Subject: a small three-hulled survey boat

We sell river-gauging equipment through dealers. They keep asking for an unpowered trimaran that holds instruments in a river while a launch, or someone on a bridge, holds the line. We expect to build 300 a year.

It carries our current profiler, which looks straight down: 203 mm across, 115 mm from flange to face, with four 1/4 in holes on a 132 mm square. Crews must fit and remove it by hand. Above it goes a motion sensor, 99 mm across and 208 mm long, lying fore and aft. Instruments may total 11.3 kg. Two satellite antennas with 5/8-11 threads need open sky and at least 0.65 m between centres. Our radio modem, 185 x 52 x 42 mm, rides dry (IP67) with a 12 V supply that gives 6 W for 8 hours.

Our existing rigid bridle must pin on. Its arms are 266 mm apart and swing on 1/4-20 screws, with four 5 mm locking holes at 28 mm radius, 20 degrees apart.

Normal work is in 3 m/s of current, floods in 4 m/s. The line can snatch at 300 N. Crews run the boat onto gravel, haul it up banks by one outer bow, fully loaded, and catch the antennas on branches (60 N backwards). Ready to work with the profiler and the sensor, it should weigh at most 22 kg and be at most 1.0 m wide. It must come apart without tools into pieces that each fit a space of 1.35 x 0.5 x 0.5 m in a car.

We are a small-boat workshop. Our moulds open in one straight pull and can't hold side pins or metal inserts, and we won't pay for dies for metal parts. The bare boat, without electrics and instruments, should cost us under 600 euros.

---

**What the river and the car ask for**

Two demands pull against each other. The antennas want 0.65 m between them and the boat wants a wide stance, but no piece may be wider than 0.5 m in the car. So the outer hulls must come off, by hand, and go back to the same place.

The loads are a 300 N snatch on the line, 111 N of instruments (11.3 kg), 60 N aft on an antenna, sideways flow on the fins at 4 m/s, and the haul up a bank by one outer bow. I expect the last to govern the crossbar.

**A crossbar that pulls apart**

Bolted beams need spanners. Folding arms need hinges with little play, and still leave all three hulls as one bulky piece. I choose sliding rails. Each outrigger carries two, 198 mm apart, which enter tunnels on the centre hull and engage for 80 mm.

Stock tubes would need separate clamps and feet, and a special extrusion needs a die. Instead I fold 2.5 mm 5052-H32 sheet into hat sections, so that one sheet gives both rails, the web between them and the screw feet. The centre frame is folded the same way, with slightly larger hats as the tunnels. Rail and tunnel have 1 mm of play a side, and the rail ends are chamfered so that they start easily.

Two T-knobs a side squeeze the tunnel roofs onto the rails. Their slots are open at the outer end, so a knob leaves with its outrigger, and the closed end of the slot stops the stud at home.

I tow from an eyebolt on each outrigger's forward rail rather than from the bow, where the pull would land on a thin plastic wall. Each eye takes 150 N forward, 222 mm outboard of the tunnel mouth. That turns the outrigger and pulls its aft rail outward with 150 × 222 / 198 = 168 N, if the tunnel walls share none of it. So a ring pin drops through each aft tunnel and rail. In single shear, its 4.76 mm shank sees 168 / 17.8 = 9 MPa. With one leg of the bridle slack, the other eye takes up to 300 N, and its pin up to 19 MPa.

The bank haul is the hard case. I estimate 180 MPa in the rail beside the tunnel mouth, against a yield of 193 MPa. For that reason the bend reliefs there are 12 mm wide with a full radius, not narrow slots. The margin is thin and needs a test. If a rail folds, the boat can slide back onto the crew, so the outrigger frames need thicker sheet, its gauge worked out for 193 / 1.5 = 129 MPa with the boat at its full 25.2 kg and the runners' weight on top; it adds some weight. The rails must keep their outside size to enter the tunnels, and whether hats this narrow still fold, and seat the 11 mm clinch nuts, is to be checked.

**Hulls from two moulds**

At 300 boats a year, hand-laid glassfibre costs too much labour and chips on gravel. Blow moulds cost too much for this number. Rotationally moulded polyethylene with a 3.2 mm wall gives closed, tough hulls from cheap moulds. The outrigger is symmetrical, so one mould makes both sides. These choices, with folded sheet and a bought deck plate, are meant to serve the cost aim.

The moulds hold no inserts, so they form blind pockets, and knurled 1/4-20 inserts are melted in afterwards. The centre hull is 1,210 mm long and the outriggers 1,117 mm. I estimate a draught of 67 mm ready to work and 84 mm with 8 kg more.

**The instruments, one above the other**

Loading the profiler from above would mean lifting off the crossbar and the sensor each time. So it comes up from below, through a well that is 210 mm across at its narrowest, and hangs under the centre frame on four studs. Spacers on the studs let three wing nuts and an eye nut clamp solid. Its face ends 4 mm above the keel plane, so the boat can stand on flat ground, though a proud stone can still reach it. On gravel one will, so the centre hull needs runners ahead of and behind the well, as beside it only 124 - 111 = 13 mm of bottom is left. Their place and height must be worked out against stones, the profiler's beams and draught.

The motion sensor lies directly above, on a 6 mm aluminium plate bolted across the tunnels. A folded bracket holds its aft end, and an acetal saddle and a cable tie hold the rest. The plate is notched at 21 mm radius round each stud, so the hand nuts spin off with the sensor in place. The profiler's plugs face port, where a hand reaches them.

**Antennas and fins**

The antennas stand on short stainless masts, just behind the outriggers' outer aft screws and 774 mm apart. Their seats are 350 mm above the keel, 60 mm higher than the top of the sensor. Each mast tube passes through its foot and stands on the deck as a heel, 53 mm behind the screw. A 60 N push aft, 235 mm above deck, pulls the screw with 60 × 235 / 53 = 266 N. Forward, the foot has only 13.5 mm of toe beyond the screw, and I estimate that the frame's flange stands about 50 N. A branch pushes aft, so I accept that.

Two fins keep the boat straight. At 4 m/s and 10 degrees of yaw, 0.016 m² of blade at a lift coefficient of 0.7 carries about 90 N, some 150 mm from its pivot: 13 N m. In 8 mm acetal that is 39 MPa beside the pivot hole; 5 mm would see over 90 MPa and fail. The tip will bend visibly, perhaps 40 mm.

The pivot is one screw under a lock washer. Its friction, which I estimate at 3.6 N m, holds the fin against about 1 N m of drag, and lets it kick up on gravel at 13 N on the tip. One thin hull wall can't carry 13 N m, and the mould has no side pins. So both walls are drilled, and a 20 mm polyethylene post is welded through them with an insert in each end.

**A dry bay that fills through a 208 mm hole**

A lid of our own would need its own mould and thread, so I buy an 8 in screw-in deck plate. Its 3 mm O-ring sits in a 2.5 mm groove, a squeeze of 17%. The toggle has a closed boot. The cable socket, the stub aerial and the breather seal on flat washers.

A 12 V, 7 Ah lead battery holds 84 Wh against the 48 Wh needed. It stands upright beside the radio in six loose pieces of closed-cell foam, each small enough for the hatch. Four wedge between bottom and deck, the floor keys them, and the lid presses a pad on battery and radio, so a capsize doesn't throw them about. The plus lead passes a 4 A fuse, then the toggle. A lead battery can give off hydrogen, and the toggle can spark in the same closed bay, so a waterproof breather, an M12 plug with a membrane, is there to let the gas out through the deck just inboard of the toggle. Whether it passes gas as fast as the battery can give it off must be worked out before release. The battery must be charged with the lid off; its tabs are reached only through the hatch.

The profiler's two leads cross the aft tunnel inboard of the port knob, since that knob leaves with its outrigger. The antenna leads are taped to mast and rail, then cross the centre hull, the starboard one under the sensor plate. Both must be drawn clear before the boat comes apart.

**Putting it together**

The hulls get their posts, inserts and deck fittings first, then the foam, the electrics and the lid. The centre frame goes on next, with its welded bridle brackets, then the sensor's cradle, then the profiler from below. The outriggers are completed on the bench and slide in last.

**Check against the brief**

The model that follows still lacks the thicker rail sheet, the runners and a bridle link that opens by hand, and all three hold up its release.

- Profiler: met. It has 3.5 mm clear all round and comes out by hand.
- Motion sensor: met, fore and aft above the profiler.
- 11.3 kg of instruments: to be tested, afloat and on the bank.
- Antennas: met, 774 mm apart and above everything else on board.
- 6 W for 8 hours: met on nominal capacity, 84 Wh.
- IP67: to be tested.
- Rigid bridle: it pins on, with brackets at 266 mm centres and its hole pattern. The strength of their welds and of the flange under a 300 N snatch is still to be worked out.
- 4 m/s: fin and post stay below yield, the fin at 39 MPa against about 65 and the post at 13,000 / 740 = 18 MPa against about 25. The hulls' trim and the pull on the line, here and at 3 m/s, aren't shown; they need a sum and a towing test. The inserts' hold in the posts and the fins' friction are to be tested.
- 300 N snatch: to be tested on the whole crossbar. The pins see 9 MPa, or up to 19 MPa with one leg slack.
- Haul by one bow: not met in 2.5 mm sheet, at 180 MPa against the 129 MPa allowed, the thinnest margin on the boat. The thicker sheet is to be tested.
- Gravel: not met for the profiler, whose face a stone can reach. The runners are to be tested, as a stone may still pass between them. The fins are meant to kick up; to be tested.
- 60 N aft on an antenna: to be tested. The foot sees 59 MPa, but the insert's hold against 266 N is unproven. Forward it is weaker.
- Mass: met, about 19.5 kg by estimate with the profiler and the sensor. That leaves 22 - 19.5 = 2.5 kg for the thicker sheet and the runners; the two outrigger frames weigh only about 0.9 kg now. A full 11.3 kg of instruments would bring it to about 25.2 kg.
- Width: met, 904 mm over the antennas.
- Car: met in size. The largest pieces are 1,210 mm long, 388 mm wide and, with the fins folded, 400 mm high. Coming apart without tools is not met yet: the slack bridle, swaged to both eyes, still links the two outriggers and needs a link that opens by hand.
- Moulds and dies: met for the moulds, which both open in a straight pull. The frames' embossed ribs, 2 and 3 mm high, need a forming tool; the sheet shop must confirm a stock one, or the ribs must change.
- 600 euros: not costed. Two cheap moulds, folded sheet and the bought deck plate should help, but parts and labour must be priced before release.

design.py (build123d, millimetres) builds the pieces and their assembly, and ends with product, the parts list, where each made piece names the folder of its shop programs. Part 1 of 3:

FILE: design.py
"""Tethered hydrographic survey trimaran with a sliding crossbar, two GNSS antennas, a motion sensor and a current profiler."""
import functools
import math

from build123d import *

# x forward from the middle of the well, y to port, z up from the keel.

# ---------------------------------------------------------------- hulls
WALL = 3.2
EDGE = 9  # reach of the rounding along a hull's edges
END_R = 7  # round the transoms and the tips of the bows
DRAFT = 1.5
DECK = 150  # the three hulls carry the crossbar at this height
STERN, BOW, FLOAT_BOW = -472, 738, 645
FLOAT_Y = 336
# x, half-breadth at the knuckle, chine as a share of that, keel height
HULL_LINES = [(STERN, 129, 0.81, 0), (-350, 138, 0.83, 0), (-200, 143, 0.85, 0), (0, 141, 0.88, 0), (125, 135, 0.76, 0), (240, 125, 0.52, 5),
              (355, 113, 0.38, 16), (450, 101, 0.30, 30), (550, 82, 0.26, 52), (650, 54, 0.26, 78), (700, 33, 0.32, 92), (BOW, 0, 0.5, 104)]
# the same for an outrigger, then the height of its knuckle and the share of the breadth that is left under the flare
FLOAT_LINES = [(STERN, 62, 0.78, 32, 87, 0.92), (-340, 65, 0.78, 26, 90, 0.92), (-200, 68, 0.78, 22, 91, 0.91), (0, 69, 0.74, 20, 93, 0.90), (240, 68, 0.56, 25, 99, 0.87),
               (400, 62, 0.40, 38, 108, 0.82), (500, 55, 0.32, 50, 114, 0.77), (580, 43, 0.28, 68, 118, 0.72), (620, 29, 0.32, 86, 121, 0.72), (FLOAT_BOW, 0, 0.4, 104, 122, 0.8)]
HULL_KNUCKLE = (110, 0.012)  # height at x = 0, rise forward
FLOAT_SHEER = (118, 0.03)
FLARE_DEPTH = 12
PAD_AFT, PAD_FORE = (-245, -205), (211, 247)  # the two slopes of an outrigger's pad
AFT_DECK, AFT_STEP = 164, (-238, -214)
CROWN_R, CROWN_FROM, FOREDECK_FALL = 560, (135, 205), 0.018
CREASES, CREASE_DEPTH, CREASE_R = (275, 360, 448), 2.5, 9
WELL_TOP_R, WELL_BOTTOM_R, WELL_LIP = 109, 105, 6  # passes a 203 mm instrument
LID_X, PLINTH_R, PLINTH = -301, 130, 166
TONGUE_X, TONGUE_W, TONGUE = -150, 96, 160
HATCH_D = 215
SCREW_X, HULL_SCREW_Y, FLOAT_SCREW_Y = 127, 106, 51
# Knurled inserts are melted into blind pockets, as the shop's rotational moulds hold none
POCKET_D, POCKET_L, INSERT_L = 9.6, 18, 16
INSERT_D = POCKET_D + 0.08  # its knurl is 10 across, and lies buried in the plastic
VENT_X, VENT_D, VENT_PITCH, VENT_L, VENT_CORE = 16, 10, 1.5, 25, 8.7  # tapped through a moulded collar
VENT_SEAL = (10, 16, 1.5)  # bore, outside and free thickness
FIN_X, FIN_Z = -413, 82
POST_D, POST_L = 20, 134  # a rod welded through both walls carries the fin, as the shop's moulds have no side pins
SWITCH_AT, SWITCH_D, SWITCH_THROW = (-175, 101), 12, 28
SWITCH_PIVOT, SWITCH_LEVER_L, BOOT_R = 6, 19, 8.6
GLAND_AT, GLAND_D, GLAND_TURN = (-185, -105), 16, -20
GLAND_SEAL = (16.2, 36, 2)
AERIAL_AT, AERIAL_D, AERIAL_H, AERIAL_SEAL = (-152, -100), 12, 80, (12, 18, 1.5)  # on deck, beside the cable entry
BREATHER_AT, BREATHER_D, BREATHER_L, BREATHER_PITCH = (-152, 74), 12, 12, 1.5  # lets out the battery's gas; its seal is of the aerial's size
RUBBER_FITTED, FOAM_FITTED = 0.8, 2 / 3  # what is left of a flat seal's thickness once it is tight

# ---------------------------------------------------------------- fasteners: 1/4-20 UNC, stainless
UNC_D, UNC_PITCH, CLEAR_D = 6.35, 1.27, 7
HULL_HOLE = 8.5  # takes up the scatter of the hulls' shrinkage and of the bends
FRAME_SCREW_L, FIN_SCREW_L = 15.9, 19.05  # 5/8 in and 3/4 in
WASHER_D, WIDE_WASHER_D, WASHER_T, LOCK_T = 12.7, 18.6, 1.6, 1.6
NUT_AF, NUT_H, LOCK_NUT_H = 11.1, 5.6, 8
CLINCH_HOLE, CLINCH_KNURL, CLINCH_SHANK, CLINCH_H = 8.7, 8.79, 1.4, 4.3

# ---------------------------------------------------------------- crossbar: three folded sheets
SHEET, BEND_R = 2.5, 2.5
RAIL_X, RAIL_W, RAIL_H = 99, 24, 22
SLIDE_PLAY, DECK_PLAY = 1, 1  # beside a rail in its tunnel, and under it
LEAD, LEAD_ANGLE = 2.2, 30  # chamfers on roof and walls start a rail into its tunnel
TUNNEL_W, TUNNEL_H = RAIL_W + 2 * (SLIDE_PLAY + SHEET), RAIL_H + SHEET
FRAME_Y = 144  # the mouths of the tunnels
RAIL_FROM, RAIL_TO = 64, 405  # inner end
WEB_FROM, WEB_TO, FOOT_FROM, FOOT_X = 162, 401, 268, 137
WINDOW = [(40, 189), (79, 231), (79, 322), (40, 367)]  # forward half of an outrigger frame's window
RIB_Y, RIB_L, RIB_W, RIB_H = 384, 120, 4, 2
WELL_WINDOW, STRIP_Y, STRIP_NOTCH_X = (152, 116), 94, 74
STRIP_RIB_Y, STRIP_RIB_L, STRIP_RIB_H = 83, 108, 3
FLANGE_X, EAR_X, EAR_FROM = 124, 172, 66
CORNER_R = 6
RELIEF_W, RELIEF_H, WEB_EAR = 12, 6.5, 6  # where a flange ends beside a plain wall: wide and shallow, as the rail carries its outrigger there
KNOB_Y, KNOB_STUD, SLOT_W, SLOT_MOUTH = 111, 12.7, 8.5, 12  # the mouth is a square set on its corner
KNOB_ANGLES = {(1, -1): 25, (-1, -1): 15, (1, 1): 20, (-1, 1): 0}  # where each comes tight
PIN_Y, PIN_D, PIN_HOLE, PIN_ENTRY = 76, 4.76, 5, 6  # the ball catches under the rail; the tunnel's hole is wider
EYE_Y, EYE_Z, EYE_HOLE, EYE_D, EYE_WIRE = 366, RAIL_H / 2, 6.6, 25, 5.5
BRACKET_X, BRACKET_Y, BRACKET_R, BRACKET_H, BRACKET_T = 145, 133, 24, 44, 5
BRIDLE_PIVOT, BRIDLE_ARC, BRIDLE_ANGLES = (-14, 11), 28, (5, 25, 45, 65)  # for the optional rigid bridle

# ---------------------------------------------------------------- fins
FIN_T, FIN_ROOT_R, FIN_EDGE_R = 8, 20, 3
FIN_FLANGE_D, FIN_FLANGE_T = 19, 1.5
FIN_EDGE, FIN_SLOPES = [(140, 23), (256, 10), (256, -51), (175, -48), (80, -29)], (3, 6.3)  # ends of its arcs; the slopes at which its two edges leave the root

# ---------------------------------------------------------------- hatch: an 8 in screw-in deck plate
GASKET_T = 3  # free thickness
RING_R, RING_BORE, RING_T = 127.2, 208, 5
RING_SCREW_R, RING_SCREWS, RING_SCREW_L = 119, 8, 20  # under the trim
O_RING_R, O_RING_CORD, GROOVE_W, GROOVE_DEPTH = 107.5, 3, 4.1, 2.5
LID_R, LID_T, LID_PITCH, LID_THREAD_L = 111, 4, 4, 13
RECESS_R, RECESS_W, RECESS_DEPTH = (43, 71), 36, 13

# ---------------------------------------------------------------- masts
MAST_X, MAST_D, MAST_WALL, MAST_H = -180, 21.3, 2, 103.5
MAST_HOLE = 21.5  # the tube passes through its foot and stands on the deck, as a heel
MAST_FOOT_X, MAST_FOOT_W, SPARE_HOLE_X = (-196, -113.5), 46, -160
MAST_FOOT_T = 5
MOUNT_D, MOUNT_PITCH = 15.88, 2.309  # 5/8-11 UNC, the survey antenna thread
STUD_COLLAR, STUD_SPIGOT, STUD_L, STUD_BARE = 3, 12, 50, 4
JAM_AF, JAM_H = 23.8, 13.9
ADAPTOR_D, ADAPTOR_TOP_D, ADAPTOR_H, ADAPTOR_FLARE, ADAPTOR_STUD, ADAPTOR_TAP = 30, 46, 76, 44, 15, 37
ADAPTOR_RELIEF, TAP_DRILL, TAP_DRILL_DEPTH = (12.8, 4), 13.5, 43
ANTENNA_R, ANTENNA_BASE_H, ANTENNA_SOCKET = 65, 18, 33
TNC_D, TNC_PITCH, TNC_L, TNC_PLUG_L = 11.1, 0.907, 10, 28  # 7/16-28 UNEF
ANTENNA_TURN = {-1: 0, 1: 50}  # each is locked with its socket where the lead falls best
COAX_D, TAPE_W, TAPE_T, MAST_TAPE_Z, RAIL_TAPE_Y = 5, 18, 0.4, 186, 242
MAST_TAPE_TURN = {-1: 10, 1: 125}

# ---------------------------------------------------------------- instruments
PLATE_X, PLATE_Y, PLATE_T = (-118, 109), 62, 6
PLATE_SCREW_Y, PLATE_EAR_Y = 57, 67  # a straight driver passes the sensor
PLATE_NOTCH_R = 21
SENSOR_X, SENSOR_R, SENSOR_Z = (-112, 96), 49.5, 240
SENSOR_BOLT_R, SENSOR_HOLE = 42, 6  # the holes let the sensor settle in its saddle
MOUNT_T, MOUNT_R, MOUNT_W, MOUNT_TOE, MOUNT_SCREW = 4, 5, 80, -70, (-80, 26)
SADDLE_X, SADDLE_T, SADDLE_Y, SADDLE_EAR, SADDLE_H, SADDLE_SCREW_Y = 83, 20, 45, 10, 17.5, 38
TIE_X, TIE_W, TIE_T, TIE_SLOT_Y, TIE_SLOT_D = 16, 5, 1.4, 26, 8
PLATE_WINDOW = [(-66, -28, 8), (0, -28, 8), (0, 28, 8), (-66, 28, 8)]
PLATE_TAPPED = [(x, s * y) for x, y in (MOUNT_SCREW, (SADDLE_X, SADDLE_SCREW_Y)) for s in (-1, 1)]
CAP_SCREW_X, CAP_SCREW_ANGLES = 74, range(17, 360, 60)
PURGE_AT = (-14, 26)  # y and z of the purge screw in the sensor's forward cap, from its axis
STUD_AT, INSTRUMENT_STUD_L, STUD_PROUD, MID_HOLE_Y = 66, 76, 19, 68
PROFILER_R, PROFILER_CAN_R, PROFILER_FLANGE, PROFILER_H = 101.5, 82, (-45, -31), 146
CAP_GAP = 1  # under the frame, so that the hand nuts clamp on the studs' spacers alone
PROFILER_SOCKET = (20, 42, 14.5)  # two sockets face to port, between frame and sensor plate

# ---------------------------------------------------------------- towing gear
SWAGE_AT, HOOK_AT, LASHING_X = (658, 0, 162), (718, 0, 162), 512
BLUE_D, BUNDLE_AT, BUNDLE_SLOPE = 12, (636, 6, 279), 17  # the two blue cables are taped together above the bow

# ---------------------------------------------------------------- stern bay
# Six loose pieces of foam each pass the hatch. Four wedge between bottom and deck, the floor keys them, and the lid presses the pad on battery and radio.
BATTERY, BATTERY_X, TAB_Y, TAB_H = (151, 65, 94), -289.5, 22.5, 6  # the standard 12 V 7 Ah case, upright: 100 over its 4.8 mm tabs
RADIO, RADIO_SOCKET_Y = (185, 52, 42), 13
SOCKET_D, SOCKET_L, SMA_D, SMA_PITCH = 10, 10, 6.35, 0.706  # the 8-pin sockets; the aerial's is an SMA, 1/4-36 UNS
LINER_X, END_Y = (-470, -109), 13  # from the transom to the well; the port face of the two end blocks
FOAM_T, BLOCK_T, PAD_T, FOAM_R = 20, 75, 50, 9  # three thicknesses of plank; inside corners
FOAM_GRIP, DECK_GRIP, LID_GRIP = 1, 2, 2  # oversize against the battery, the deck and the lid
STEP_Z, POST_W, SILL_H = 78, 30, 10  # the end blocks step down to let the radio pass, and a sill stops it below its plugs
SHOULDER, SIDE_TOP_Y = (75, 110), 112  # the side pieces lean out to clear the hatch ring
PAD_HEAD, PAD_TOE_Y, FUSE_Y, FUSE_GROOVE = 44, 62, 52, 18  # the pad's head stands between the lid's finger cups

# ---------------------------------------------------------------- places that follow
SIDES = (-1, 1)  # starboard, port
CORNERS = [(u, s) for s in SIDES for u in (-1, 1)]  # aft and forward on each side
SHEET_TOP, RAIL_TOP, TUNNEL_TOP = DECK + SHEET, DECK + RAIL_H, DECK + TUNNEL_H
PLATE_TOP = TUNNEL_TOP + PLATE_T
RING_Z = PLINTH + GASKET_T * FOAM_FITTED
MAST_Y, MAST_Z = FLOAT_Y + FLOAT_SCREW_Y, SHEET_TOP + MAST_FOOT_T
JAM_Z = DECK + MAST_H + STUD_COLLAR + STUD_BARE
ANTENNA_Z = JAM_Z + JAM_H + ADAPTOR_H
FIN_Y = FLOAT_Y - POST_L / 2 - FIN_FLANGE_T - WASHER_T  # the fin's outboard face
EYE_X = RAIL_X + RAIL_W / 2 + 3 + EYE_D / 2
RING_SCREW_AT = [(RING_SCREW_R * math.cos(a), RING_SCREW_R * math.sin(a)) for a in (2 * math.pi * (k + 0.5) / RING_SCREWS for k in range(RING_SCREWS))]
FOAM_TOP = WALL + FOAM_T
BAY_X, BAY_Y = (BATTERY_X - BATTERY[0] / 2, BATTERY_X + BATTERY[0] / 2), (-BATTERY[1] / 2 - RADIO[1], BATTERY[1] / 2)
BATTERY_TOP, RADIO_BACK = FOAM_TOP + BATTERY[2], BAY_X[1] - RADIO[0]
RADIO_AT = (BAY_X[1] - RADIO[0] / 2, BAY_Y[0] + RADIO[1] / 2, FOAM_TOP)
FLOOR = (BATTERY[0], BAY_Y[1] - BAY_Y[0] + 2 * FOAM_GRIP, FOAM_T)
REBATE_DEPTH = BLOCK_T - END_Y - BATTERY[1] / 2
LEAD_L = LEAD / math.tan(math.radians(LEAD_ANGLE))
STUD_SPACER_L = -PROFILER_FLANGE[1] - NUT_H
UP = (Align.CENTER, Align.CENTER, Align.MIN)
DOWN = (Align.CENTER, Align.CENTER, Align.MAX)


# ================================================================ hull surfaces
def faired(rows, x):
    """The values at x on smooth curves that pass through the rows and never overshoot them."""
    k = min(max(sum(r[0] <= x for r in rows) - 1, 0), len(rows) - 2)
    run = rows[k + 1][0] - rows[k][0]
    t, values = (x - rows[k][0]) / run, []
    for i in range(1, len(rows[0])):
        rates = [(b[i] - a[i]) / (b[0] - a[0]) for a, b in zip(rows, rows[1:])]
        slopes = [rates[0], *(2 * p * q / (p + q) if p * q > 0 else 0 for p, q in zip(rates, rates[1:])), rates[-1]]
        values.append((1 - t) ** 2 * ((1 + 2 * t) * rows[k][i] + t * run * slopes[k]) + t * t * ((3 - 2 * t) * rows[k + 1][i] + (t - 1) * run * slopes[k + 1]))
    return values


def ramp(x, span):
    """Rises smoothly from 0 to 1 over the span."""
    t = min(max((x - span[0]) / (span[1] - span[0]), 0), 1)
    return t * t * (3 - 2 * t)


def closing(distance):
    """How far the rounding of an end has drawn in at that distance from it."""
    return END_R - math.sqrt(END_R ** 2 - max(END_R - distance, 0) ** 2)


def lines_at(lines, x):
    """Half-breadth, chine and keel. Fairing the square of the breadth gives the bow its round tip."""
    square, share, keel, *more = faired([(r[0], r[1] ** 2, *r[2:]) for r in lines], x)
    half = math.sqrt(square)
    return half - closing(x - STERN), half * share - closing(x - STERN), keel + closing(x - STERN) + closing(lines[-1][0] - x), *more


def hull_corners(x):
    """Port corners of the centre hull's section, from the chine up: y, z, and the reach of the rounding before and after."""
    half, chine, keel = lines_at(HULL_LINES, x)
    knuckle = HULL_KNUCKLE[0] + HULL_KNUCKLE[1] * x
    fore, step = ramp(x, CROWN_FROM), ramp(x, AFT_STEP)
    deck = AFT_DECK + (DECK - AFT_DECK) * step - FOREDECK_FALL * fore * (x - CROWN_FROM[0]) - closing(x - STERN) - closing(BOW - x)
    crown = fore * half ** 2 / (2 * CROWN_R)
    edge = half * (1 - math.tan(math.radians(DRAFT)) * (deck - knuckle) / HULL_LINES[0][1])
    reach = EDGE - closing(x - STERN)
    return [(chine, keel, reach, reach), (half, knuckle, 3, 3), (edge, deck - crown, reach, reach), (0, deck + crown / 4, half, half)]


def float_corners(x):
    """The same for an outrigger, with its flare and its raised pad."""
    half, chine, keel, knuckle, flare = lines_at(FLOAT_LINES, x)
    sheer = FLOAT_SHEER[0] + FLOAT_SHEER[1] * x
    pad = ramp(x, PAD_AFT) - ramp(x, PAD_FORE)
    deck = sheer + (DECK - sheer) * pad - closing(x - STERN) - closing(FLOAT_BOW - x)
    edge = half * (1 - math.tan(math.radians(DRAFT)) * (deck - knuckle) / FLOAT_LINES[0][1])
    reach, slope = EDGE - closing(x - STERN), 4 * pad * (1 - pad)
    tuck = FLARE_DEPTH * math.tanh((knuckle - keel) / (2 * FLARE_DEPTH))
    return [(chine, keel, reach, reach), (half * flare, knuckle - tuck, 4, 4), (half, knuckle, 4, 4), (edge, deck, reach * (1 + slope), reach * (1 + slope / 2))]


def section_points(corners, x):
    """Round a section: the start, middle and end of each rounding, and the middle of the straight that follows."""
    port = corners(x)
    ring = port + [(-y, z, after, before) for y, z, before, after in port[::-1] if y]
    spots, bends = [Vector(x, y, z) for y, z, *_ in ring], []
    for k, spot in enumerate(spots):
        legs = spots[k - 1] - spot, spots[(k + 1) % len(spots)] - spot
        a, b = (spot + leg * 0.4 * math.tanh(reach / (0.4 * leg.length)) for leg, reach in zip(legs, ring[k][2:]))
        bends.append((a, (a + b + spot * 2) / 4, b))
    return [p for bend, following in zip(bends, bends[1:] + bends[:1]) for p in (*bend, (bend[2] + following[0]) / 2)]


def section(corners, x, wall, is_end):
    """The section at x as a wire, or that of the room inside a wall of even thickness."""
    points = section_points(corners, x)
    if wall:
        ahead, ring = section_points(corners, x + 0.002), points + points[:1]
        ways = [ring[j + (j % 4 > 0)] - points[j - (j % 4 != 2)] for j in range(len(points))]
        points = [p - way.cross(q - p).normalized() * wall for p, q, way in zip(points, ahead, ways)]
        if is_end:
            points = [Vector(x + math.copysign(wall, -x), p.Y, p.Z) for p in points]
    ring = points + points[:1]
    return Wire([Edge.make_spline(ring[j:j + 3], parameters=[0, 1, 2]) for j in range(0, len(points), 2)])


def skin(corners, bow, breaks, wall):
    """A hull lofted in lengths that meet at the breaks, with its ends rounded and closed."""
    rounding = [END_R * (1 - math.cos(math.radians(a))) for a in range(20, 91, 10)]
    marks = [STERN + END_R, *breaks, bow - 60]
    lengths = [[STERN + d for d in rounding], *([a + (b - a) * k / 8 for k in range(9)] for a, b in zip(marks, marks[1:])),
               [bow - (math.sqrt(60) + (math.sqrt(END_R) - math.sqrt(60)) * k / 8) ** 2 for k in range(9)], [bow - d for d in rounding[::-1]]]
    ends = lengths[0][0], lengths[-1][-1]
    faces = []
    for stations in lengths:
        wires = [section(corners, x, wall, x in ends) for x in stations]
        faces += Shell.make_loft(wires).faces() + [Face(w) for w, x in zip(wires, stations) if x in ends]
    return Solid(Shell(faces))


def turned(points, mode=Mode.ADD, at=(0, 0, 0)):
    """Revolves an outline of (radius, height) about z."""
    return add(Pos(at) * Solid.revolve(Face(Wire.make_polygon([(r, 0, z) for r, z in points])), 360, Axis.Z), mode=mode)


def blind_pocket(d, wall):
    """The pin that moulds a blind pocket, or the pin with its coat of plastic; it hangs from z = 0."""
    with BuildPart() as pocket:
        with Locations((0, 0, 1)):
            Cylinder(d / 2 + wall, POCKET_L + wall + 1, align=DOWN)
        if wall:
            fillet(pocket.edges().sort_by(Axis.Z)[0], wall)
    return pocket.part


@functools.cache
def hull_form(wall):
    """The centre hull as its mould gives it, or with a wall the room inside it."""
    lean = math.tan(math.radians(22))
    pocket = blind_pocket(POCKET_D, wall)
    with BuildPart() as plinth:
        with Locations((LID_X, 0, PLINTH - wall)):
            Cone(PLINTH_R - 0.7 * wall + 22 * lean, PLINTH_R - 0.7 * wall, 22, align=DOWN)
        if not wall:
            fillet(plinth.edges().sort_by(Axis.Z)[-1], 4)
    with BuildPart() as tongue:
        with BuildSketch(Plane.XY.offset(TONGUE - wall)):
            with Locations((TONGUE_X - 35, 0)):
                RectangleRounded(70 - 1.4 * wall, TONGUE_W - 1.4 * wall, 10 - 0.7 * wall)
        extrude(amount=-14, taper=-22)
        if not wall:
            fillet(tongue.faces().sort_by(Axis.Z)[-1].edges(), 4)
    with BuildPart() as form:
        add(skin(hull_corners, BOW, (*AFT_STEP, *CROWN_FROM, 500), wall))
        add(plinth.part + tongue.part)
        with BuildSketch(Plane.XZ):  # the well, with rounded lips
            with BuildLine():
                sunk = WELL_LIP - 0.3
                upper = CenterArc((WELL_TOP_R + WELL_LIP, DECK - sunk), WELL_LIP - wall, 180, -90)
                lower = CenterArc((WELL_BOTTOM_R + WELL_LIP, sunk), WELL_LIP - wall, 180, 90)
                Line(lower @ 0, upper @ 0)
                Polyline(upper @ 1, (0, DECK + 1), (0, -1), lower @ 1)
            make_face()
        revolve(axis=Axis.Z, mode=Mode.SUBTRACT)
        for x in CREASES:  # they fade out toward the edges of the crowned foredeck
            depth = DECK - FOREDECK_FALL * (x - CROWN_FROM[0]) - CREASE_DEPTH + CREASE_R
            with BuildSketch(Plane.XZ):
                with Locations((x, depth)):
                    Circle(CREASE_R + wall)
            revolve(axis=Axis((0, 0, depth - 2 * CROWN_R), (1, 0, 0)), mode=Mode.SUBTRACT)
        with Locations((0, 0, DECK)), GridLocations(2 * SCREW_X, 2 * HULL_SCREW_Y, 2, 2):
            add(pocket, mode=Mode.SUBTRACT)
    return form.part


@functools.cache
def float_form(wall):
    """An outrigger in the same way. One mould serves both sides, and all its pins lie along the pull."""
    pocket, collar = blind_pocket(POCKET_D, wall), blind_pocket(VENT_CORE, wall)
    with BuildPart() as form:
        add(skin(float_corners, FLOAT_BOW, (*PAD_AFT, *PAD_FORE, 450), wall))
        with Locations((0, 0, DECK)), GridLocations(2 * SCREW_X, 2 * FLOAT_SCREW_Y, 2, 2):
            add(pocket, mode=Mode.SUBTRACT)
        with Locations((VENT_X, 0, DECK)):
            add(collar, mode=Mode.SUBTRACT)
    return form.part


def make_centre_hull():
    outside, inside = hull_form(0), hull_form(WALL)
    with BuildPart() as hull:
        add(outside)
        add(inside, mode=Mode.SUBTRACT)
        with Locations((LID_X, 0, PLINTH)):
            with Locations(RING_SCREW_AT):
                Cylinder(4.5 / 2, 12, mode=Mode.SUBTRACT)
            Cylinder(HATCH_D / 2, 12, mode=Mode.SUBTRACT)
        for at, d in ((SWITCH_AT, SWITCH_D), (GLAND_AT, GLAND_D), (AERIAL_AT, AERIAL_D), (BREATHER_AT, BREATHER_D)):
            with Locations((*at, DECK)):
                Cylinder(d / 2 + 0.25, 12, mode=Mode.SUBTRACT)
    return hull.part


def make_outrigger():
    outside, inside = float_form(0), float_form(WALL)
    with BuildPart() as hull:
        add(outside)
        add(inside, mode=Mode.SUBTRACT)
        with Locations((VENT_X, 0, DECK)):
            Cylinder(VENT_D / 2, POCKET_L + 2 * WALL, align=DOWN, mode=Mode.SUBTRACT)
        with Locations(Location((FIN_X, 0, FIN_Z), (90, 0, 0))):
            Cylinder(POST_D / 2, POST_L, mode=Mode.SUBTRACT)
    return hull.part


# ================================================================ crossbar
def hat_section(width, height, reach):
    """A sheet folded into two hats, with flanges out to reach."""
    a, b = RAIL_X - width / 2, RAIL_X + width / 2
    under = [(a + SHEET, 0), (a + SHEET, height - SHEET), (b - SHEET, height - SHEET), (b - SHEET, 0)]
    over = [(b, SHEET), (b, height), (a, height), (a, SHEET)]
    half = under + [(reach, 0), (reach, SHEET)] + over
    with BuildSketch() as profile:
        Polygon(*half, *[(-x, z) for x, z in half[::-1]], align=None)
        bends = lambda *levels: [v for v in profile.vertices() if round(abs(v.X), 3) in (a, a + SHEET, b - SHEET, b) and round(v.Y, 3) in levels]
        fillet(bends(0, height), BEND_R + SHEET)
        fillet([v for v in bends(SHEET, height - SHEET)], BEND_R)
    return profile.sketch


def rib(length, height):
    """The bump of an embossed rib along x, with walls at 45 degrees; it stands on z = 0."""
    with BuildPart() as bump:
        with BuildSketch():
            SlotOverall(length + 2 * height, RIB_W + 2 * height)
        extrude(amount=height, taper=45)
    return bump.part


def emboss(y, length, height):
    bump = rib(length, height)
    with Locations((0, y, SHEET)):
        add(bump)
    with Locations((0, y, 0)):
        add(bump, mode=Mode.SUBTRACT)


def centre_frame_edge():
    """The port half of the centre frame's edge in plan, aft to forward: x, y and corner radius."""
    return [(-FLANGE_X, EAR_FROM, 0), (-FOOT_X - 2, EAR_FROM + 26, 0), (-FOOT_X - 2, FRAME_Y, CORNER_R), (-STRIP_NOTCH_X, FRAME_Y, 0), (-STRIP_NOTCH_X, STRIP_Y, CORNER_R),
            (STRIP_NOTCH_X, STRIP_Y, CORNER_R), (STRIP_NOTCH_X, FRAME_Y, 0), (EAR_X, FRAME_Y, CORNER_R), (EAR_X, EAR_FROM + EAR_X - FLANGE_X + 8, 0), (FLANGE_X, EAR_FROM + 8, 0)]


def outrigger_frame_edge():
    """The forward half of an outrigger frame's edge, from the inner side of the web round the rail to its outer side."""
    wall = RAIL_X - RAIL_W / 2 - BEND_R
    return [(wall - 2 * WEB_EAR, WEB_FROM, 0), (wall - WEB_EAR, WEB_FROM - WEB_EAR, 0), (wall, WEB_FROM - WEB_EAR, 0), (wall, RAIL_FROM, 0), (2 * RAIL_X - wall, RAIL_FROM, 0),
            (2 * RAIL_X - wall, FOOT_FROM, 0), (FOOT_X, FOOT_FROM, CORNER_R), (FOOT_X, RAIL_TO, CORNER_R), (wall - 3, RAIL_TO, 0), (wall - 7, WEB_TO, 0)]


def plan(corners):
    """A face from corners (x, y, radius)."""
    with BuildSketch() as outline:
        Polygon(*[c[:2] for c in corners], align=None)
        for x, y, radius in corners:
            if radius:
                fillet(outline.vertices().sort_by_distance((x, y, 0))[0], radius)
    return outline.sketch


def make_centre_frame():
    half = centre_frame_edge()
    profile, outline = hat_section(TUNNEL_W, TUNNEL_H, EAR_X + 1), plan(half[::-1] + [(x, -y, r) for x, y, r in half])
    with BuildPart() as frame:
        extrude(Plane.XZ * profile, amount=FRAME_Y + 1, both=True)
        extrude(outline, amount=TUNNEL_H + 1, both=True, mode=Mode.INTERSECT)
        with BuildSketch():
            RectangleRounded(*WELL_WINDOW, CORNER_R)
            with GridLocations(2 * SCREW_X, 2 * HULL_SCREW_Y, 2, 2):
                Circle(HULL_HOLE / 2)
            with GridLocations(2 * STUD_AT, 2 * STUD_AT, 2, 2):
                Circle(CLEAR_D / 2)
            with Locations((0, MID_HOLE_Y), (0, -MID_HOLE_Y), (RAIL_X, 0), (-RAIL_X, 0)):  # for other instruments
                Circle(CLEAR_D / 2)
            with GridLocations(2 * RAIL_X, 2 * PLATE_SCREW_Y, 2, 2):
                Circle(CLINCH_HOLE / 2)
            with GridLocations(2 * RAIL_X, 2 * PIN_Y, 2, 2):
                Circle(PIN_ENTRY / 2)
            with GridLocations(2 * RAIL_X, 2 * FRAME_Y, 2, 2):  # open slots: the knobs leave with the outriggers
                SlotCenterToCenter(2 * (FRAME_Y - KNOB_Y) + UNC_D - SLOT_W, SLOT_W, rotation=90)
                Rectangle(SLOT_MOUTH, SLOT_MOUTH, rotation=45)
        extrude(amount=TUNNEL_H, mode=Mode.SUBTRACT)
        for s in SIDES:
            emboss(s * STRIP_RIB_Y, STRIP_RIB_L, STRIP_RIB_H)
    return frame.part


def outrigger_frame():
    """The port frame; it keeps the boat's x and y."""
    half = outrigger_frame_edge()
    profile, outline = hat_section(RAIL_W, RAIL_H, FOOT_X + 1), plan(half + [(-x, y, r) for x, y, r in half[::-1]])
    with BuildPart() as frame:
        extrude(Plane.XZ * profile, amount=-RAIL_TO - 1)
        extrude(outline, amount=RAIL_H + 1, both=True, mode=Mode.INTERSECT)
        for u in (-1, 1):  # beyond its flange each wall runs straight down, to just above the deck
            for v, to in ((-1, WEB_FROM - WEB_EAR), (1, FOOT_FROM)):
                face, relief = RAIL_X + v * RAIL_W / 2, to - RELIEF_W / 2
                with Locations((u * face, (RAIL_FROM + relief) / 2, 0)):
                    Box(2 * BEND_R + 0.02, relief - RAIL_FROM, SHEET + BEND_R, align=UP, mode=Mode.SUBTRACT)
                with Locations((u * (face - v * SHEET / 2), (RAIL_FROM + relief) / 2, DECK_PLAY)):
                    Box(SHEET, relief - RAIL_FROM, SHEET + BEND_R, align=UP)
                with BuildSketch(Plane.YZ.offset(u * face)):
                    with Locations((relief, 0)):
                        SlotOverall(2 * RELIEF_H, RELIEF_W, rotation=90)
                extrude(amount=SHEET + 1, both=True, mode=Mode.SUBTRACT)
        with BuildSketch():
            Polygon(*WINDOW, *[(-x, y) for x, y in WINDOW[::-1]], align=None)
            with Locations((0, FLOAT_Y)), GridLocations(2 * SCREW_X, 2 * FLOAT_SCREW_Y, 2, 2):
                Circle(HULL_HOLE / 2)
            with Locations((RAIL_X, KNOB_Y), (-RAIL_X, KNOB_Y)):
                Circle(CLINCH_HOLE / 2)
            with Locations((-RAIL_X, PIN_Y)):
                Circle(PIN_HOLE / 2)
        extrude(amount=RAIL_H, mode=Mode.SUBTRACT)
        with Locations(Location((RAIL_X, EYE_Y, EYE_Z), (0, 90, 0))):
            Cylinder(EYE_HOLE / 2, RAIL_W + 2, mode=Mode.SUBTRACT)
        with BuildSketch(Plane.YZ):  # the lead-in on the roofs
            Polygon((RAIL_FROM, RAIL_H - LEAD), (RAIL_FROM + 2 * LEAD_L, RAIL_H + LEAD), (RAIL_FROM, RAIL_H + LEAD), align=None)
        extrude(amount=FOOT_X, both=True, mode=Mode.SUBTRACT)
        for u, v in CORNERS:  # and on the walls
            face = u * RAIL_X + v * RAIL_W / 2
            with BuildSketch():
                Polygon((face - v * LEAD, RAIL_FROM), (face + v * LEAD, RAIL_FROM + 2 * LEAD_L), (face + v * LEAD, RAIL_FROM), align=None)
            extrude(amount=RAIL_H, dir=(0, 0, 1), mode=Mode.SUBTRACT)
        emboss(RIB_Y, RIB_L, RIB_H)
    return frame.part


def make_port_frame():
    return outrigger_frame()


def make_starboard_frame():
    return mirror(outrigger_frame(), about=Plane.XZ)


def bracket_holes():
    return [(BRIDLE_PIVOT[0] + BRIDLE_ARC * math.cos(math.radians(a)), BRIDLE_PIVOT[1] + BRIDLE_ARC * math.sin(math.radians(a))) for a in BRIDLE_ANGLES]


def make_bridle_bracket():
    with BuildPart() as bracket:
        with BuildSketch():
            Rectangle(2 * BRACKET_R, BRACKET_H - BRACKET_R, align=(Align.CENTER, Align.MIN))
            with Locations((0, BRACKET_H - BRACKET_R)):
                Circle(BRACKET_R)
            Rectangle(2 * BRACKET_R, BRACKET_R, align=(Align.CENTER, Align.MAX), mode=Mode.SUBTRACT)
            with Locations(bracket_holes()):
                Circle(PIN_HOLE / 2, mode=Mode.SUBTRACT)
            with Locations(BRIDLE_PIVOT):
                Circle(UNC_D / 2, mode=Mode.SUBTRACT)
        extrude(amount=BRACKET_T)
    return bracket.part


# ================================================================ fins
def fin_outline():
    with BuildSketch() as outline:
        with BuildLine():
            root = CenterArc((0, 0), FIN_ROOT_R, 270 - FIN_SLOPES[1], sum(FIN_SLOPES) - 180)
            edge = root
            for end in FIN_EDGE:
                edge = TangentArc(edge @ 1, end, tangent=edge % 1)
            Line(edge @ 1, root @ 0)
        make_face()
    return outline.sketch


def make_fin():
    outline = fin_outline()
    with BuildPart() as fin:
        extrude(outline, amount=FIN_T, dir=(0, 0, 1))
        fillet(fin.faces().filter_by(Plane.XY).edges(), FIN_EDGE_R)
        Cylinder(EYE_HOLE / 2, FIN_T, align=UP, mode=Mode.SUBTRACT)
    return fin.part


def ring(bore, outside, thickness):
    with BuildPart() as part:
        Cylinder(outside / 2, thickness, align=UP)
        Cylinder(bore / 2, thickness, align=UP, mode=Mode.SUBTRACT)
    return part.part


def make_fin_post():
    with BuildPart() as post:
        Cylinder(POST_D / 2, POST_L)
        for s in SIDES:  # a drilled pocket for an insert in each end
            turned([(0, s * POST_L / 2), (POCKET_D / 2, s * POST_L / 2), (POCKET_D / 2, s * (POST_L / 2 - POCKET_L)), (0, s * (POST_L / 2 - POCKET_L - 0.3 * POCKET_D))], Mode.SUBTRACT)
    return post.part


# ================================================================ masts
def mast_foot_edge():
    (aft, fore), y = (x - MAST_X for x in MAST_FOOT_X), MAST_FOOT_W / 2
    return [(aft, -y, 4), (fore, -y, 2), (fore, y, 2), (aft, y, 4)]


def make_mast_foot():
    outline = plan(mast_foot_edge())
    with BuildPart() as foot:
        extrude(outline, amount=MAST_FOOT_T)
        Hole(MAST_HOLE / 2)
        with Locations((-SCREW_X - MAST_X, 0), (SPARE_HOLE_X - MAST_X, 0)):
            Hole(CLEAR_D / 2)
    return foot.part


def make_mast_tube():
    return ring(MAST_D - 2 * MAST_WALL, MAST_D, MAST_H)


def mast_stud_outline():
    spigot, r, top = MAST_D / 2 - MAST_WALL - 0.15, MOUNT_D / 2, STUD_COLLAR + STUD_L
    return [(0, -STUD_SPIGOT), (spigot - 1, -STUD_SPIGOT), (spigot, 1 - STUD_SPIGOT), (spigot, 0), (MAST_D / 2, 0), (MAST_D / 2, STUD_COLLAR),
            (r, STUD_COLLAR), (r, top - 1.5), (r - 1.5, top), (0, top)]


def make_mast_stud():
    with BuildPart() as stud:
        turned(mast_stud_outline())
    return stud.part


def flare_radius():
    step = (ADAPTOR_TOP_D - ADAPTOR_D) / 2
    return (ADAPTOR_FLARE ** 2 + step ** 2) / (2 * step)


def make_antenna_adaptor():
    r, top = MOUNT_D / 2, ADAPTOR_H + ADAPTOR_STUD
    neck, shoulder = ADAPTOR_RELIEF[0] / 2, ADAPTOR_H + ADAPTOR_RELIEF[1]
    with BuildPart() as adaptor:
        with BuildSketch(Plane.XZ):
            with BuildLine():
                Polyline((ADAPTOR_D / 2, ADAPTOR_H - ADAPTOR_FLARE), (ADAPTOR_D / 2, 1), (ADAPTOR_D / 2 - 1, 0), (0, 0), (0, top), (r - 1.5, top), (r, top - 1.5),
                         (r, shoulder), (neck, shoulder), (neck, ADAPTOR_H), (ADAPTOR_TOP_D / 2, ADAPTOR_H))
                RadiusArc((ADAPTOR_D / 2, ADAPTOR_H - ADAPTOR_FLARE), (ADAPTOR_TOP_D / 2, ADAPTOR_H), flare_radius())
            make_face()
        revolve(axis=Axis.Z)
        Cylinder(r, ADAPTOR_TAP, align=UP, mode=Mode.SUBTRACT)
        turned([(0, 0), (TAP_DRILL / 2, 0), (TAP_DRILL / 2, TAP_DRILL_DEPTH), (0, TAP_DRILL_DEPTH + 0.3 * TAP_DRILL)], Mode.SUBTRACT)
    return adaptor.part


# ================================================================ sensor cradle
def make_sensor_plate():
    window = plan(PLATE_WINDOW)
    with BuildPart() as plate:
        with BuildSketch() as outline:
            with Locations((sum(PLATE_X) / 2, 0)):
                RectangleRounded(PLATE_X[1] - PLATE_X[0], 2 * PLATE_EAR_Y, 4)
            with GridLocations(1, PLATE_Y + PLATE_EAR_Y, 1, 2):
                Rectangle(2 * STUD_AT, PLATE_EAR_Y - PLATE_Y, mode=Mode.SUBTRACT)
            with GridLocations(2 * STUD_AT, 2 * STUD_AT, 2, 2):
                Circle(PLATE_NOTCH_R, mode=Mode.SUBTRACT)
            fillet([v for v in outline.vertices() if abs(v.Y) > PLATE_Y - 1 and abs(v.X) < RAIL_X], 3)
        extrude(amount=PLATE_T)
        extrude(window, amount=PLATE_T, mode=Mode.SUBTRACT)
        with GridLocations(2 * RAIL_X, 2 * PLATE_SCREW_Y, 2, 2):
            Hole(CLEAR_D / 2)
        with Locations((TIE_X, TIE_SLOT_Y), (TIE_X, -TIE_SLOT_Y)):
            Hole(TIE_SLOT_D / 2)
        with Locations(PLATE_TAPPED):
            Hole(5 / 2)
    return plate.part


def sensor_bolts():
    """y and z of the four screws in the sensor's base, from its axis."""
    return [(SENSOR_BOLT_R * math.cos(math.radians(a)), SENSOR_BOLT_R * math.sin(math.radians(a))) for a in (45, 135, 225, 315)]


def make_sensor_bracket():
    """x = 0 is the face that the sensor bears on."""
    rise, toe = SENSOR_Z - PLATE_TOP, MOUNT_TOE - SENSOR_X[0]
    with BuildPart() as bracket:
        with BuildSketch(Plane.XZ) as side:
            Polygon((-MOUNT_T, 0), (toe, 0), (toe, MOUNT_T), (0, MOUNT_T), (0, 2 * rise), (-MOUNT_T, 2 * rise), align=None)
            fillet(side.vertices().sort_by_distance((-MOUNT_T, 0, 0))[0], MOUNT_R + MOUNT_T)
            fillet(side.vertices().sort_by_distance((0, MOUNT_T, 0))[0], MOUNT_R)
        extrude(amount=SENSOR_R + 1, both=True)
        with BuildSketch(Plane.YZ):
            Rectangle(MOUNT_W, rise, align=(Align.CENTER, Align.MIN))
            with Locations((0, rise)):
                Circle(SENSOR_R)
                with Locations(sensor_bolts()):
                    Circle(SENSOR_HOLE / 2, mode=Mode.SUBTRACT)
        extrude(amount=toe, both=True, mode=Mode.INTERSECT)
        with Locations([(MOUNT_SCREW[0] - SENSOR_X[0], s * MOUNT_SCREW[1]) for s in SIDES]):
            Cylinder(5.5 / 2, MOUNT_T, align=UP, mode=Mode.SUBTRACT)
    return bracket.part


def saddle_outline():
    """Seen from astern, with the plate at y = 0."""
    horn = SADDLE_SCREW_Y - 10
    with BuildSketch() as outline:
        Rectangle(2 * SADDLE_Y, SADDLE_EAR, align=(Align.CENTER, Align.MIN))
        Rectangle(2 * horn, SADDLE_H, align=(Align.CENTER, Align.MIN))
        fillet([v for v in outline.vertices() if v.Y == SADDLE_EAR and abs(v.X) == horn], 5)
        fillet([v for v in outline.vertices() if v.Y == SADDLE_H or abs(v.X) == SADDLE_Y and v.Y > 0], 2)
        with Locations((0, SENSOR_Z - PLATE_TOP)):
            Circle(SENSOR_R, mode=Mode.SUBTRACT)
    return outline.sketch


def make_sensor_saddle():
    outline = saddle_outline()
    with BuildPart() as saddle:
        extrude(Plane.YZ * outline, amount=SADDLE_T / 2, both=True)
        with Locations([(0, s * SADDLE_SCREW_Y) for s in SIDES]):
            Cylinder(5.5 / 2, SADDLE_EAR, align=UP, mode=Mode.SUBTRACT)
    return saddle.part


# ================================================================ stern bay
def make_liner_floor():
    with BuildPart() as floor:
        Box(*FLOOR, align=UP)
    return floor.part


def hull_side():
    """The inside of the hull beside the hatch, from the bottom up and in along the deck: y, z and corner radius."""
    (chine, *_), (half, knuckle, *_), (edge, *_), _ = hull_corners(LID_X)
    top = AFT_DECK - WALL + DECK_GRIP
    return [(round(chine - WALL + 1), WALL, 6), (round(half - WALL), round(knuckle), 0), (round(edge - WALL), top, 6), (SIDE_TOP_Y, top, 0)]


def liner_side_outline():
    return plan([(-BAY_Y[0], WALL, 0), *hull_side(), (-BAY_Y[0], SHOULDER[1], 0)])


def side_block_outline():
    """With a groove for the fuse holder in its shoulder."""
    outline = plan([(BAY_Y[1], WALL, 0), *hull_side(), (*SHOULDER, FOAM_R), (BAY_Y[1], SHOULDER[1], 0)])
    with BuildSketch() as block:
        add(outline)
        with Locations((FUSE_Y, SHOULDER[1])):
            SlotOverall(2 * FUSE_GROOVE, FUSE_GROOVE, rotation=90, mode=Mode.SUBTRACT)
    return block.sketch


def end_outline(face, back, deck):
    """From the battery's face to the transom or the well, with a post up to the deck."""
    way, top = math.copysign(1, back - face), deck - WALL + DECK_GRIP
    face, post = face - way * FOAM_GRIP, back - way * POST_W
    return plan([(face, WALL, 0), (back, WALL, 6), (back, top, 6), (post, top, 0), (post, STEP_Z, FOAM_R), (face, STEP_Z, 6)])


def liner_end_outline():
    return end_outline(BAY_X[1], LINER_X[1], DECK)


def aft_block_outline():
    return end_outline(BAY_X[0], LINER_X[0], AFT_DECK)


def radio_rebate():
    """The room in the aft block for the radio's end and its plugs."""
    post, ahead, low, sill, high = LINER_X[0] + POST_W, BAY_X[0] + 2 * FOAM_R, FOAM_TOP - FOAM_R, FOAM_TOP + SILL_H, STEP_Z + 2 * FOAM_R
    return plan([(ahead, low, FOAM_R), (ahead, high, FOAM_R), (post, high, FOAM_R), (post, sill, FOAM_R), (RADIO_BACK, sill, 0), (RADIO_BACK, low, FOAM_R)])


def liner_pad_outline():
    """It lies on the battery, with a leg on the radio and a toe over the fuse holder."""
    side, radio, top = -BATTERY[1] / 2, FOAM_TOP + RADIO[2], RING_Z + RING_T + 1 + LID_GRIP
    outline = plan([(BAY_Y[0], radio, 0), (side, radio, 0), (side, BATTERY_TOP, 0), (PAD_TOE_Y, BATTERY_TOP, 0), (PAD_TOE_Y, BATTERY_TOP + 10, 0), (PAD_HEAD / 2, top - 20, FOAM_R),
                    (PAD_HEAD / 2, top, 3), (-PAD_HEAD / 2, top, 3), (-PAD_HEAD / 2, top - 20, FOAM_R), (BAY_Y[0], radio + 15, 0)])
    with BuildSketch() as pad:
        add(outline)
        with Locations((side + FOAM_R / math.sqrt(2), BATTERY_TOP - FOAM_R / math.sqrt(2))):  # clears the battery's edge
            Circle(FOAM_R, mode=Mode.SUBTRACT)
    return pad.sketch


def plank(outline, thickness):
    with BuildPart() as block:
        extrude(outline, amount=thickness, dir=(0, 0, 1))
    return block.part


def make_liner_side():
    return plank(liner_side_outline(), BLOCK_T)


def make_side_block():
    return plank(side_block_outline(), BLOCK_T)


def make_liner_end():
    return plank(liner_end_outline(), BLOCK_T)


def make_liner_pad():
    return plank(liner_pad_outline(), PAD_T)


def make_aft_block():
    outline, rebate = aft_block_outline(), radio_rebate()
    with BuildPart() as block:
        extrude(outline, amount=BLOCK_T, dir=(0, 0, 1))
        extrude(Pos(0, 0, BLOCK_T) * rebate, amount=REBATE_DEPTH, dir=(0, 0, -1), mode=Mode.SUBTRACT)
    return block.part


def make_gland_seal():
    return ring(*GLAND_SEAL)


def make_hatch_gasket():
    with BuildPart() as gasket:
        with BuildSketch():
            Circle(RING_R - 1)
            Circle(HATCH_D / 2, mode=Mode.SUBTRACT)
            with Locations(RING_SCREW_AT):
                Circle(4.5 / 2, mode=Mode.SUBTRACT)
        extrude(amount=GASKET_T)
    return gasket.part


# ================================================================ bought: fasteners
def hexagon(across, z0, z1, mode=Mode.ADD):
    return extrude(Plane.XY.offset(z0) * Face(Wire.make_polygon([Vector(across / math.sqrt(3), 0).rotate(Axis.Z, 60 * k) for k in range(6)])), amount=z1 - z0, mode=mode)


def shank(d, length):
    turned([(0, 0), (0, -length), (0.4 * d, -length), (d / 2, 0.1 * d - length), (d / 2, 0)])


def button_screw(d, length, head, height, key):
    with BuildPart() as screw:
        with BuildSketch(Plane.XZ):
            with BuildLine():
                Polyline((0.22 * head, height), (0, height), (0, 0), (head / 2, 0), (head / 2, 0.15 * height))
                RadiusArc((head / 2, 0.15 * height), (0.22 * head, height), -0.55 * head)
            make_face()
        revolve(axis=Axis.Z)
        shank(d, length)
        hexagon(key, 0.35 * height, height, Mode.SUBTRACT)
    return screw.part


def cap_screw(d, length, head, key):
    with BuildPart() as screw:
        turned([(0, 0), (head / 2, 0), (head / 2, 0.9 * d), (head / 2 - 0.1 * d, d), (0, d)])
        shank(d, length)
        hexagon(key, 0.45 * d, d, Mode.SUBTRACT)
    return screw.part


def countersunk_screw(d, length, key):
    with BuildPart() as screw:
        turned([(0, 0), (1.12 * d, 0), (d / 2, -0.62 * d), (0, -0.62 * d)])
        shank(d, length)
        hexagon(key, -0.45 * d, 0, Mode.SUBTRACT)
    return screw.part


def nut(d, across, height, collar=0):
    """A hexagon nut; with a collar, one with a nylon insert."""
    with BuildPart() as part:
        hexagon(across, 0, height)
        turned([(0, 0), (across / 2, 0), (0.6 * across, 0.06 * across), (0.6 * across, height - 0.06 * across), (across / 2, height), (0, height)], Mode.INTERSECT)
        if collar:
            turned([(0, height), (0.47 * across, height), (0.4 * across, height + collar), (0, height + collar)])
        Cylinder(d / 2, height + collar, align=UP, mode=Mode.SUBTRACT)
    return part.part


def make_wing_nut():
    with BuildPart() as part:
        Cone(6.3, 4.8, 7, align=UP)
        with BuildSketch(Plane.XZ) as wings:
            Polygon((5, 1.5), (14, 9), (13, 14.5), (8, 14.5), (3.5, 6.5), (-3.5, 6.5), (-8, 14.5), (-13, 14.5), (-14, 9), (-5, 1.5), align=None)
            fillet([v for v in wings.vertices() if v.Y > 8], 2.5)
        extrude(amount=1.2, both=True)
        Cylinder(UNC_D / 2, 15, align=UP, mode=Mode.SUBTRACT)
    return part.part


def make_eye_nut():
    with BuildPart() as part:
        Cone(6.3, 5.5, 7, align=UP)
        with Locations(Location((0, 0, 16), (90, 0, 0))):
            Torus(11, 2.5)
        Cylinder(UNC_D / 2, 16, align=UP, mode=Mode.SUBTRACT)
    return part.part


def make_eyebolt():
    with BuildPart() as bolt:
        Cylinder(5.5, 4, align=UP)
        with Locations(Location((0, 0, 3 + EYE_D / 2), (0, 90, 0))):
            Torus((EYE_D - EYE_WIRE) / 2, EYE_WIRE / 2)
        shank(UNC_D, 44.5)
    return bolt.part


def make_eye_spacer():  # keeps the eyebolt from drawing the rail's walls together
    return ring(EYE_HOLE, 11, RAIL_W - 2 * SHEET)


def make_stud():
    with BuildPart() as stud:
        shank(UNC_D, INSTRUMENT_STUD_L)
    return stud.part


def make_clinch_nut():
    with BuildPart() as part:
        turned([(UNC_D / 2, -CLINCH_H), (5.5, -CLINCH_H), (5.5, 0), (CLINCH_KNURL / 2, 0), (CLINCH_KNURL / 2, CLINCH_SHANK), (UNC_D / 2, CLINCH_SHANK)])
    return part.part


def insert(flange):
    with BuildPart() as part:
        shank(INSERT_D, INSERT_L)
        if flange:
            Cylinder(FIN_FLANGE_D / 2, flange, align=UP)
        with Locations((0, 0, flange)):
            Cylinder(UNC_D / 2, INSERT_L + flange, align=DOWN, mode=Mode.SUBTRACT)
    return part.part


def make_vent_plug():
    with BuildPart() as plug:
        hexagon(16, 0, 6.4)
        turned([(0, 0), (9.3, 0), (9.3, 5.6), (8, 6.4), (0, 6.4)], Mode.INTERSECT)
        shank(VENT_D, VENT_L)
    return plug.part

def make_knob():
    with BuildPart() as knob:
        with Locations(Location((0, 0, 27), (0, 90, 0))):
            Cylinder(10, 60)
        fillet(knob.edges().filter_by(GeomType.CIRCLE), 8.5)
        Cone(8.8, 9.6, 27, align=UP)
        shank(UNC_D, KNOB_STUD)
    return knob.part


def make_ring_pin():
    with BuildPart() as pin:
        Cylinder(4, 7, align=UP)
        shank(PIN_D, 14)
        with Locations(Location((0, 0, 14), (90, 0, 0))):
            Torus(10, 0.8)
    return pin.part


# ================================================================ bought: hatch
def make_hatch_ring():
    bore, floor = RING_BORE / 2, RING_T - GROOVE_DEPTH
    inner, outer = O_RING_R - GROOVE_W / 2, O_RING_R + GROOVE_W / 2
    with BuildPart() as part:  # the groove takes an O-ring 212 x 3; the trim snaps under the rim
        turned([(bore, -10), (bore + 3, -10), (bore + 3, 0), (RING_R - 0.8, 0), (RING_R - 0.8, 2), (RING_R, 2.8), (RING_R, RING_T - 0.8), (RING_R - 0.8, RING_T),
                (outer, RING_T), (outer, floor), (inner, floor), (inner, RING_T), (bore, RING_T)])
        with Locations((0, 0, RING_T)), Locations(RING_SCREW_AT):
            CounterSinkHole(4.5 / 2, 8.96 / 2, counter_sink_angle=90)
    return part.part


def make_hatch_trim():
    with BuildPart() as trim:
        with BuildSketch(Plane.XZ):
            with BuildLine():
                Polyline((PLINTH_R - 4, RING_T + 2.5), (LID_R + 0.4, RING_T + LID_T), (LID_R + 0.4, RING_T), (RING_R + 0.1, RING_T), (RING_R + 0.1, 2.8),
                         (RING_R - 0.6, 2.1), (RING_R - 0.6, 1.4), (RING_R + 0.2, 0), (PLINTH_R, 0), (PLINTH_R, 3))
                TangentArc((PLINTH_R, 3), (PLINTH_R - 4, RING_T + 2.5), tangent=(0, 1))
            make_face()
        revolve(axis=Axis.Z)
    return trim.part


def make_lid():
    """z = 0 is the face that closes on the O-ring."""
    bore, (inner, outer) = RING_BORE / 2, RECESS_R
    recess = [(inner, -0.28 * RECESS_W, 4), (outer, -RECESS_W / 2, 4), (outer, RECESS_W / 2, 4), (inner, 0.28 * RECESS_W, 4)]
    dimple, cup = plan(recess), offset(plan(recess), 2.5)
    with BuildPart() as lid:
        turned([(0, LID_T), (LID_R - 1, LID_T), (LID_R, LID_T - 1), (LID_R, 0), (bore, 0), (bore, 1 - LID_THREAD_L), (bore - 1, -LID_THREAD_L),
                (bore - 5, -LID_THREAD_L), (bore - 5, 1), (0, 1)])
        for k in range(4):
            top = Location((0, 0, LID_T), (0, 0, 90 * k + 4))
            extrude(top * cup, amount=-RECESS_DEPTH - 2.5, taper=8)
            extrude(top * dimple, amount=-RECESS_DEPTH, taper=8, mode=Mode.SUBTRACT)
    return lid.part


def make_o_ring():
    with BuildPart() as seal:
        Torus(O_RING_R, O_RING_CORD / 2)
    return seal.part


# ================================================================ bought: electrics and instruments
def make_switch_body():
    """z = 0 is the underside of the deck."""
    with BuildPart() as body:
        Box(28, 16, 18, align=DOWN)
        with Locations((9, 0, -18), (-9, 0, -18)):
            Box(0.8, 6.3, 8, align=DOWN)
        Cylinder(SWITCH_D / 2, 11, align=UP)
        turned([(0, 3), (3.1, 3), (3.1, 9), (3.8, 11), (0, 11)], Mode.SUBTRACT)
    return body.part


def make_switch_lever():
    with BuildPart() as lever:
        Sphere(3)
        Cone(2, 2.8, SWITCH_LEVER_L, align=UP)
        with Locations((0, 0, SWITCH_LEVER_L)):
            Sphere(3.1)
    return lever.part


def make_switch_boot():
    """The nut of a closed boot, which seals on the deck."""
    with BuildPart() as boot:
        with Locations((0, 0, SWITCH_PIVOT - WALL)):
            Sphere(BOOT_R)
        split(bisect_by=Plane.XY.offset(5))
        hexagon(17.5, 0, 5)
        turned([(0, 0), (SWITCH_D / 2, 0), (SWITCH_D / 2, 8), (4.8, 9), (4.8, 2 * BOOT_R), (0, 2 * BOOT_R)], Mode.SUBTRACT)
    return boot.part


def make_boot_hood():
    """The same boot's hood, which grips the lever and bends with it."""
    lever = make_switch_lever()
    with BuildPart() as hood:
        Sphere(BOOT_R + 1)
        turned([(0, 0), (13, 10), (0, 10)], Mode.INTERSECT)
        Cylinder(4.1, SWITCH_LEVER_L, align=UP)
        with Locations((0, 0, SWITCH_LEVER_L)):
            Sphere(4.1)
        Sphere(BOOT_R, mode=Mode.SUBTRACT)
        add(lever, mode=Mode.SUBTRACT)
    return hood.part


def make_deck_socket():
    """A sealed feed-through with an 8-pin socket at each end; z = 0 is its seat."""
    with BuildPart() as socket:
        shank(GLAND_D, 15)
        hexagon(22, 0, 5)
        with Locations((0, 0, 5 + SOCKET_L)):
            Cylinder(SOCKET_D / 2, 20 + 2 * SOCKET_L, align=DOWN)
    return socket.part


def make_cable_elbow():
    """The right-angle plug of the profiler's lead; the cable leaves toward +y, 30 above the socket's seat."""
    with BuildPart() as plug:
        turned([(0, 5 + SOCKET_L), (SOCKET_D / 2, 5 + SOCKET_L), (SOCKET_D / 2, 5), (10.5, 5), (10.5, 30), (0, 30)])
        with Locations((0, 0, 30)):
            Sphere(11)
        with Locations(Location((0, 0, 30), (-90, 0, 0))):
            Cylinder(10, 30, align=UP)
            with Locations((0, 0, 26)):
                Cylinder(12, 12, align=UP)
            with Locations((0, 0, 38)):
                Cone(11, 6, 10, align=UP)
    return plug.part


def make_radio_aerial():
    """z = 0 is its seat; its lead leaves through the stud."""
    with BuildPart() as aerial:
        hexagon(18, 0, 5)
        turned([(0, 5), (7, 5), (7, 16), (5.5, 22), (4, AERIAL_H - 2), (2.5, AERIAL_H), (0, AERIAL_H)])
        shank(AERIAL_D, 14)
    return aerial.part


def make_breather():
    """Its membrane lies over the bore, under the cap; z = 0 is its seat."""
    with BuildPart() as breather:
        hexagon(17, 0, 4)
        turned([(0, 4), (8, 4), (8, 8), (7, 9), (0, 9)])
        shank(BREATHER_D, BREATHER_L)
        with Locations((0, 0, 6)):
            Cylinder(3, 6 + BREATHER_L, align=DOWN, mode=Mode.SUBTRACT)
    return breather.part


def make_aerial_plug():
    """It passes the aerial's hole and nut; z = 0 is the end of the socket."""
    with BuildPart() as plug:
        hexagon(8, -5, 3)
        turned([(0, 3), (3, 3), (2.2, 15), (0, 15)])
        Cylinder(SMA_D / 2, 5, align=DOWN, mode=Mode.SUBTRACT)
    return plug.part


def make_battery():
    length, width, height = BATTERY
    with BuildPart() as battery:
        Box(*BATTERY, align=UP)
        fillet(battery.edges().filter_by(Axis.Z), 3)
        for s in SIDES:  # 4.8 mm spade tabs on top, at the forward end, pointing aft
            with Locations((length / 2 - 12, s * TAB_Y, height)):
                Box(6, 8, TAB_H, align=UP)
            with Locations((length / 2 - 19, s * TAB_Y, height + TAB_H - 1)):
                Box(10, 4.8, 0.8)
    return battery.part


def make_radio():
    length, width, height = RADIO
    with BuildPart() as radio:
        Box(*RADIO, align=UP)
        fillet(radio.edges().filter_by(Axis.X), 3)
        with Locations((0, 0, height)), GridLocations(1, 9, 1, 5):
            Box(length - 6, 3, 1.5, align=DOWN, mode=Mode.SUBTRACT)
        for s, d in zip(SIDES, (SMA_D, SOCKET_D)):  # aerial and data sockets
            with Locations(Location((-length / 2, s * RADIO_SOCKET_Y, height / 2), (0, -90, 0))):
                Cylinder(d / 2, SOCKET_L, align=UP)
    return radio.part


def make_radio_plug():
    """It is pushed on a socket along +x, and its tail stands up."""
    with BuildPart() as plug:
        with Locations(Location((0, 0, 0), (0, -90, 0))):
            Cylinder(7.5, 26, align=UP)
            Cylinder(SOCKET_D / 2, SOCKET_L, align=UP, mode=Mode.SUBTRACT)
        with Locations((-18, 0, 0)):
            Cone(7, 5, 32, align=UP)
    return plug.part


def make_fuse_holder():
    with BuildPart() as holder:
        turned([(0, -18), (1.1, -18), (1.1, -32), (3, -32), (7, -20), (7, -2), (8, -2), (8, 4), (7, 4), (7, 20), (3, 32), (1.1, 32), (1.1, 18), (0, 18)])
    return holder.part


def make_antenna_base():
    with BuildPart() as base:
        turned([(0, 0), (40, 0), (ANTENNA_R - 8, 8), (ANTENNA_R - 1, 14), (ANTENNA_R - 1, ANTENNA_BASE_H), (0, ANTENNA_BASE_H)])
        Cylinder(MOUNT_D / 2, ADAPTOR_STUD + 2, align=UP, mode=Mode.SUBTRACT)
        with Locations((ANTENNA_SOCKET, 0, 0)):  # TNC socket
            Cylinder(TNC_D / 2, TNC_L, align=DOWN)
    return base.part
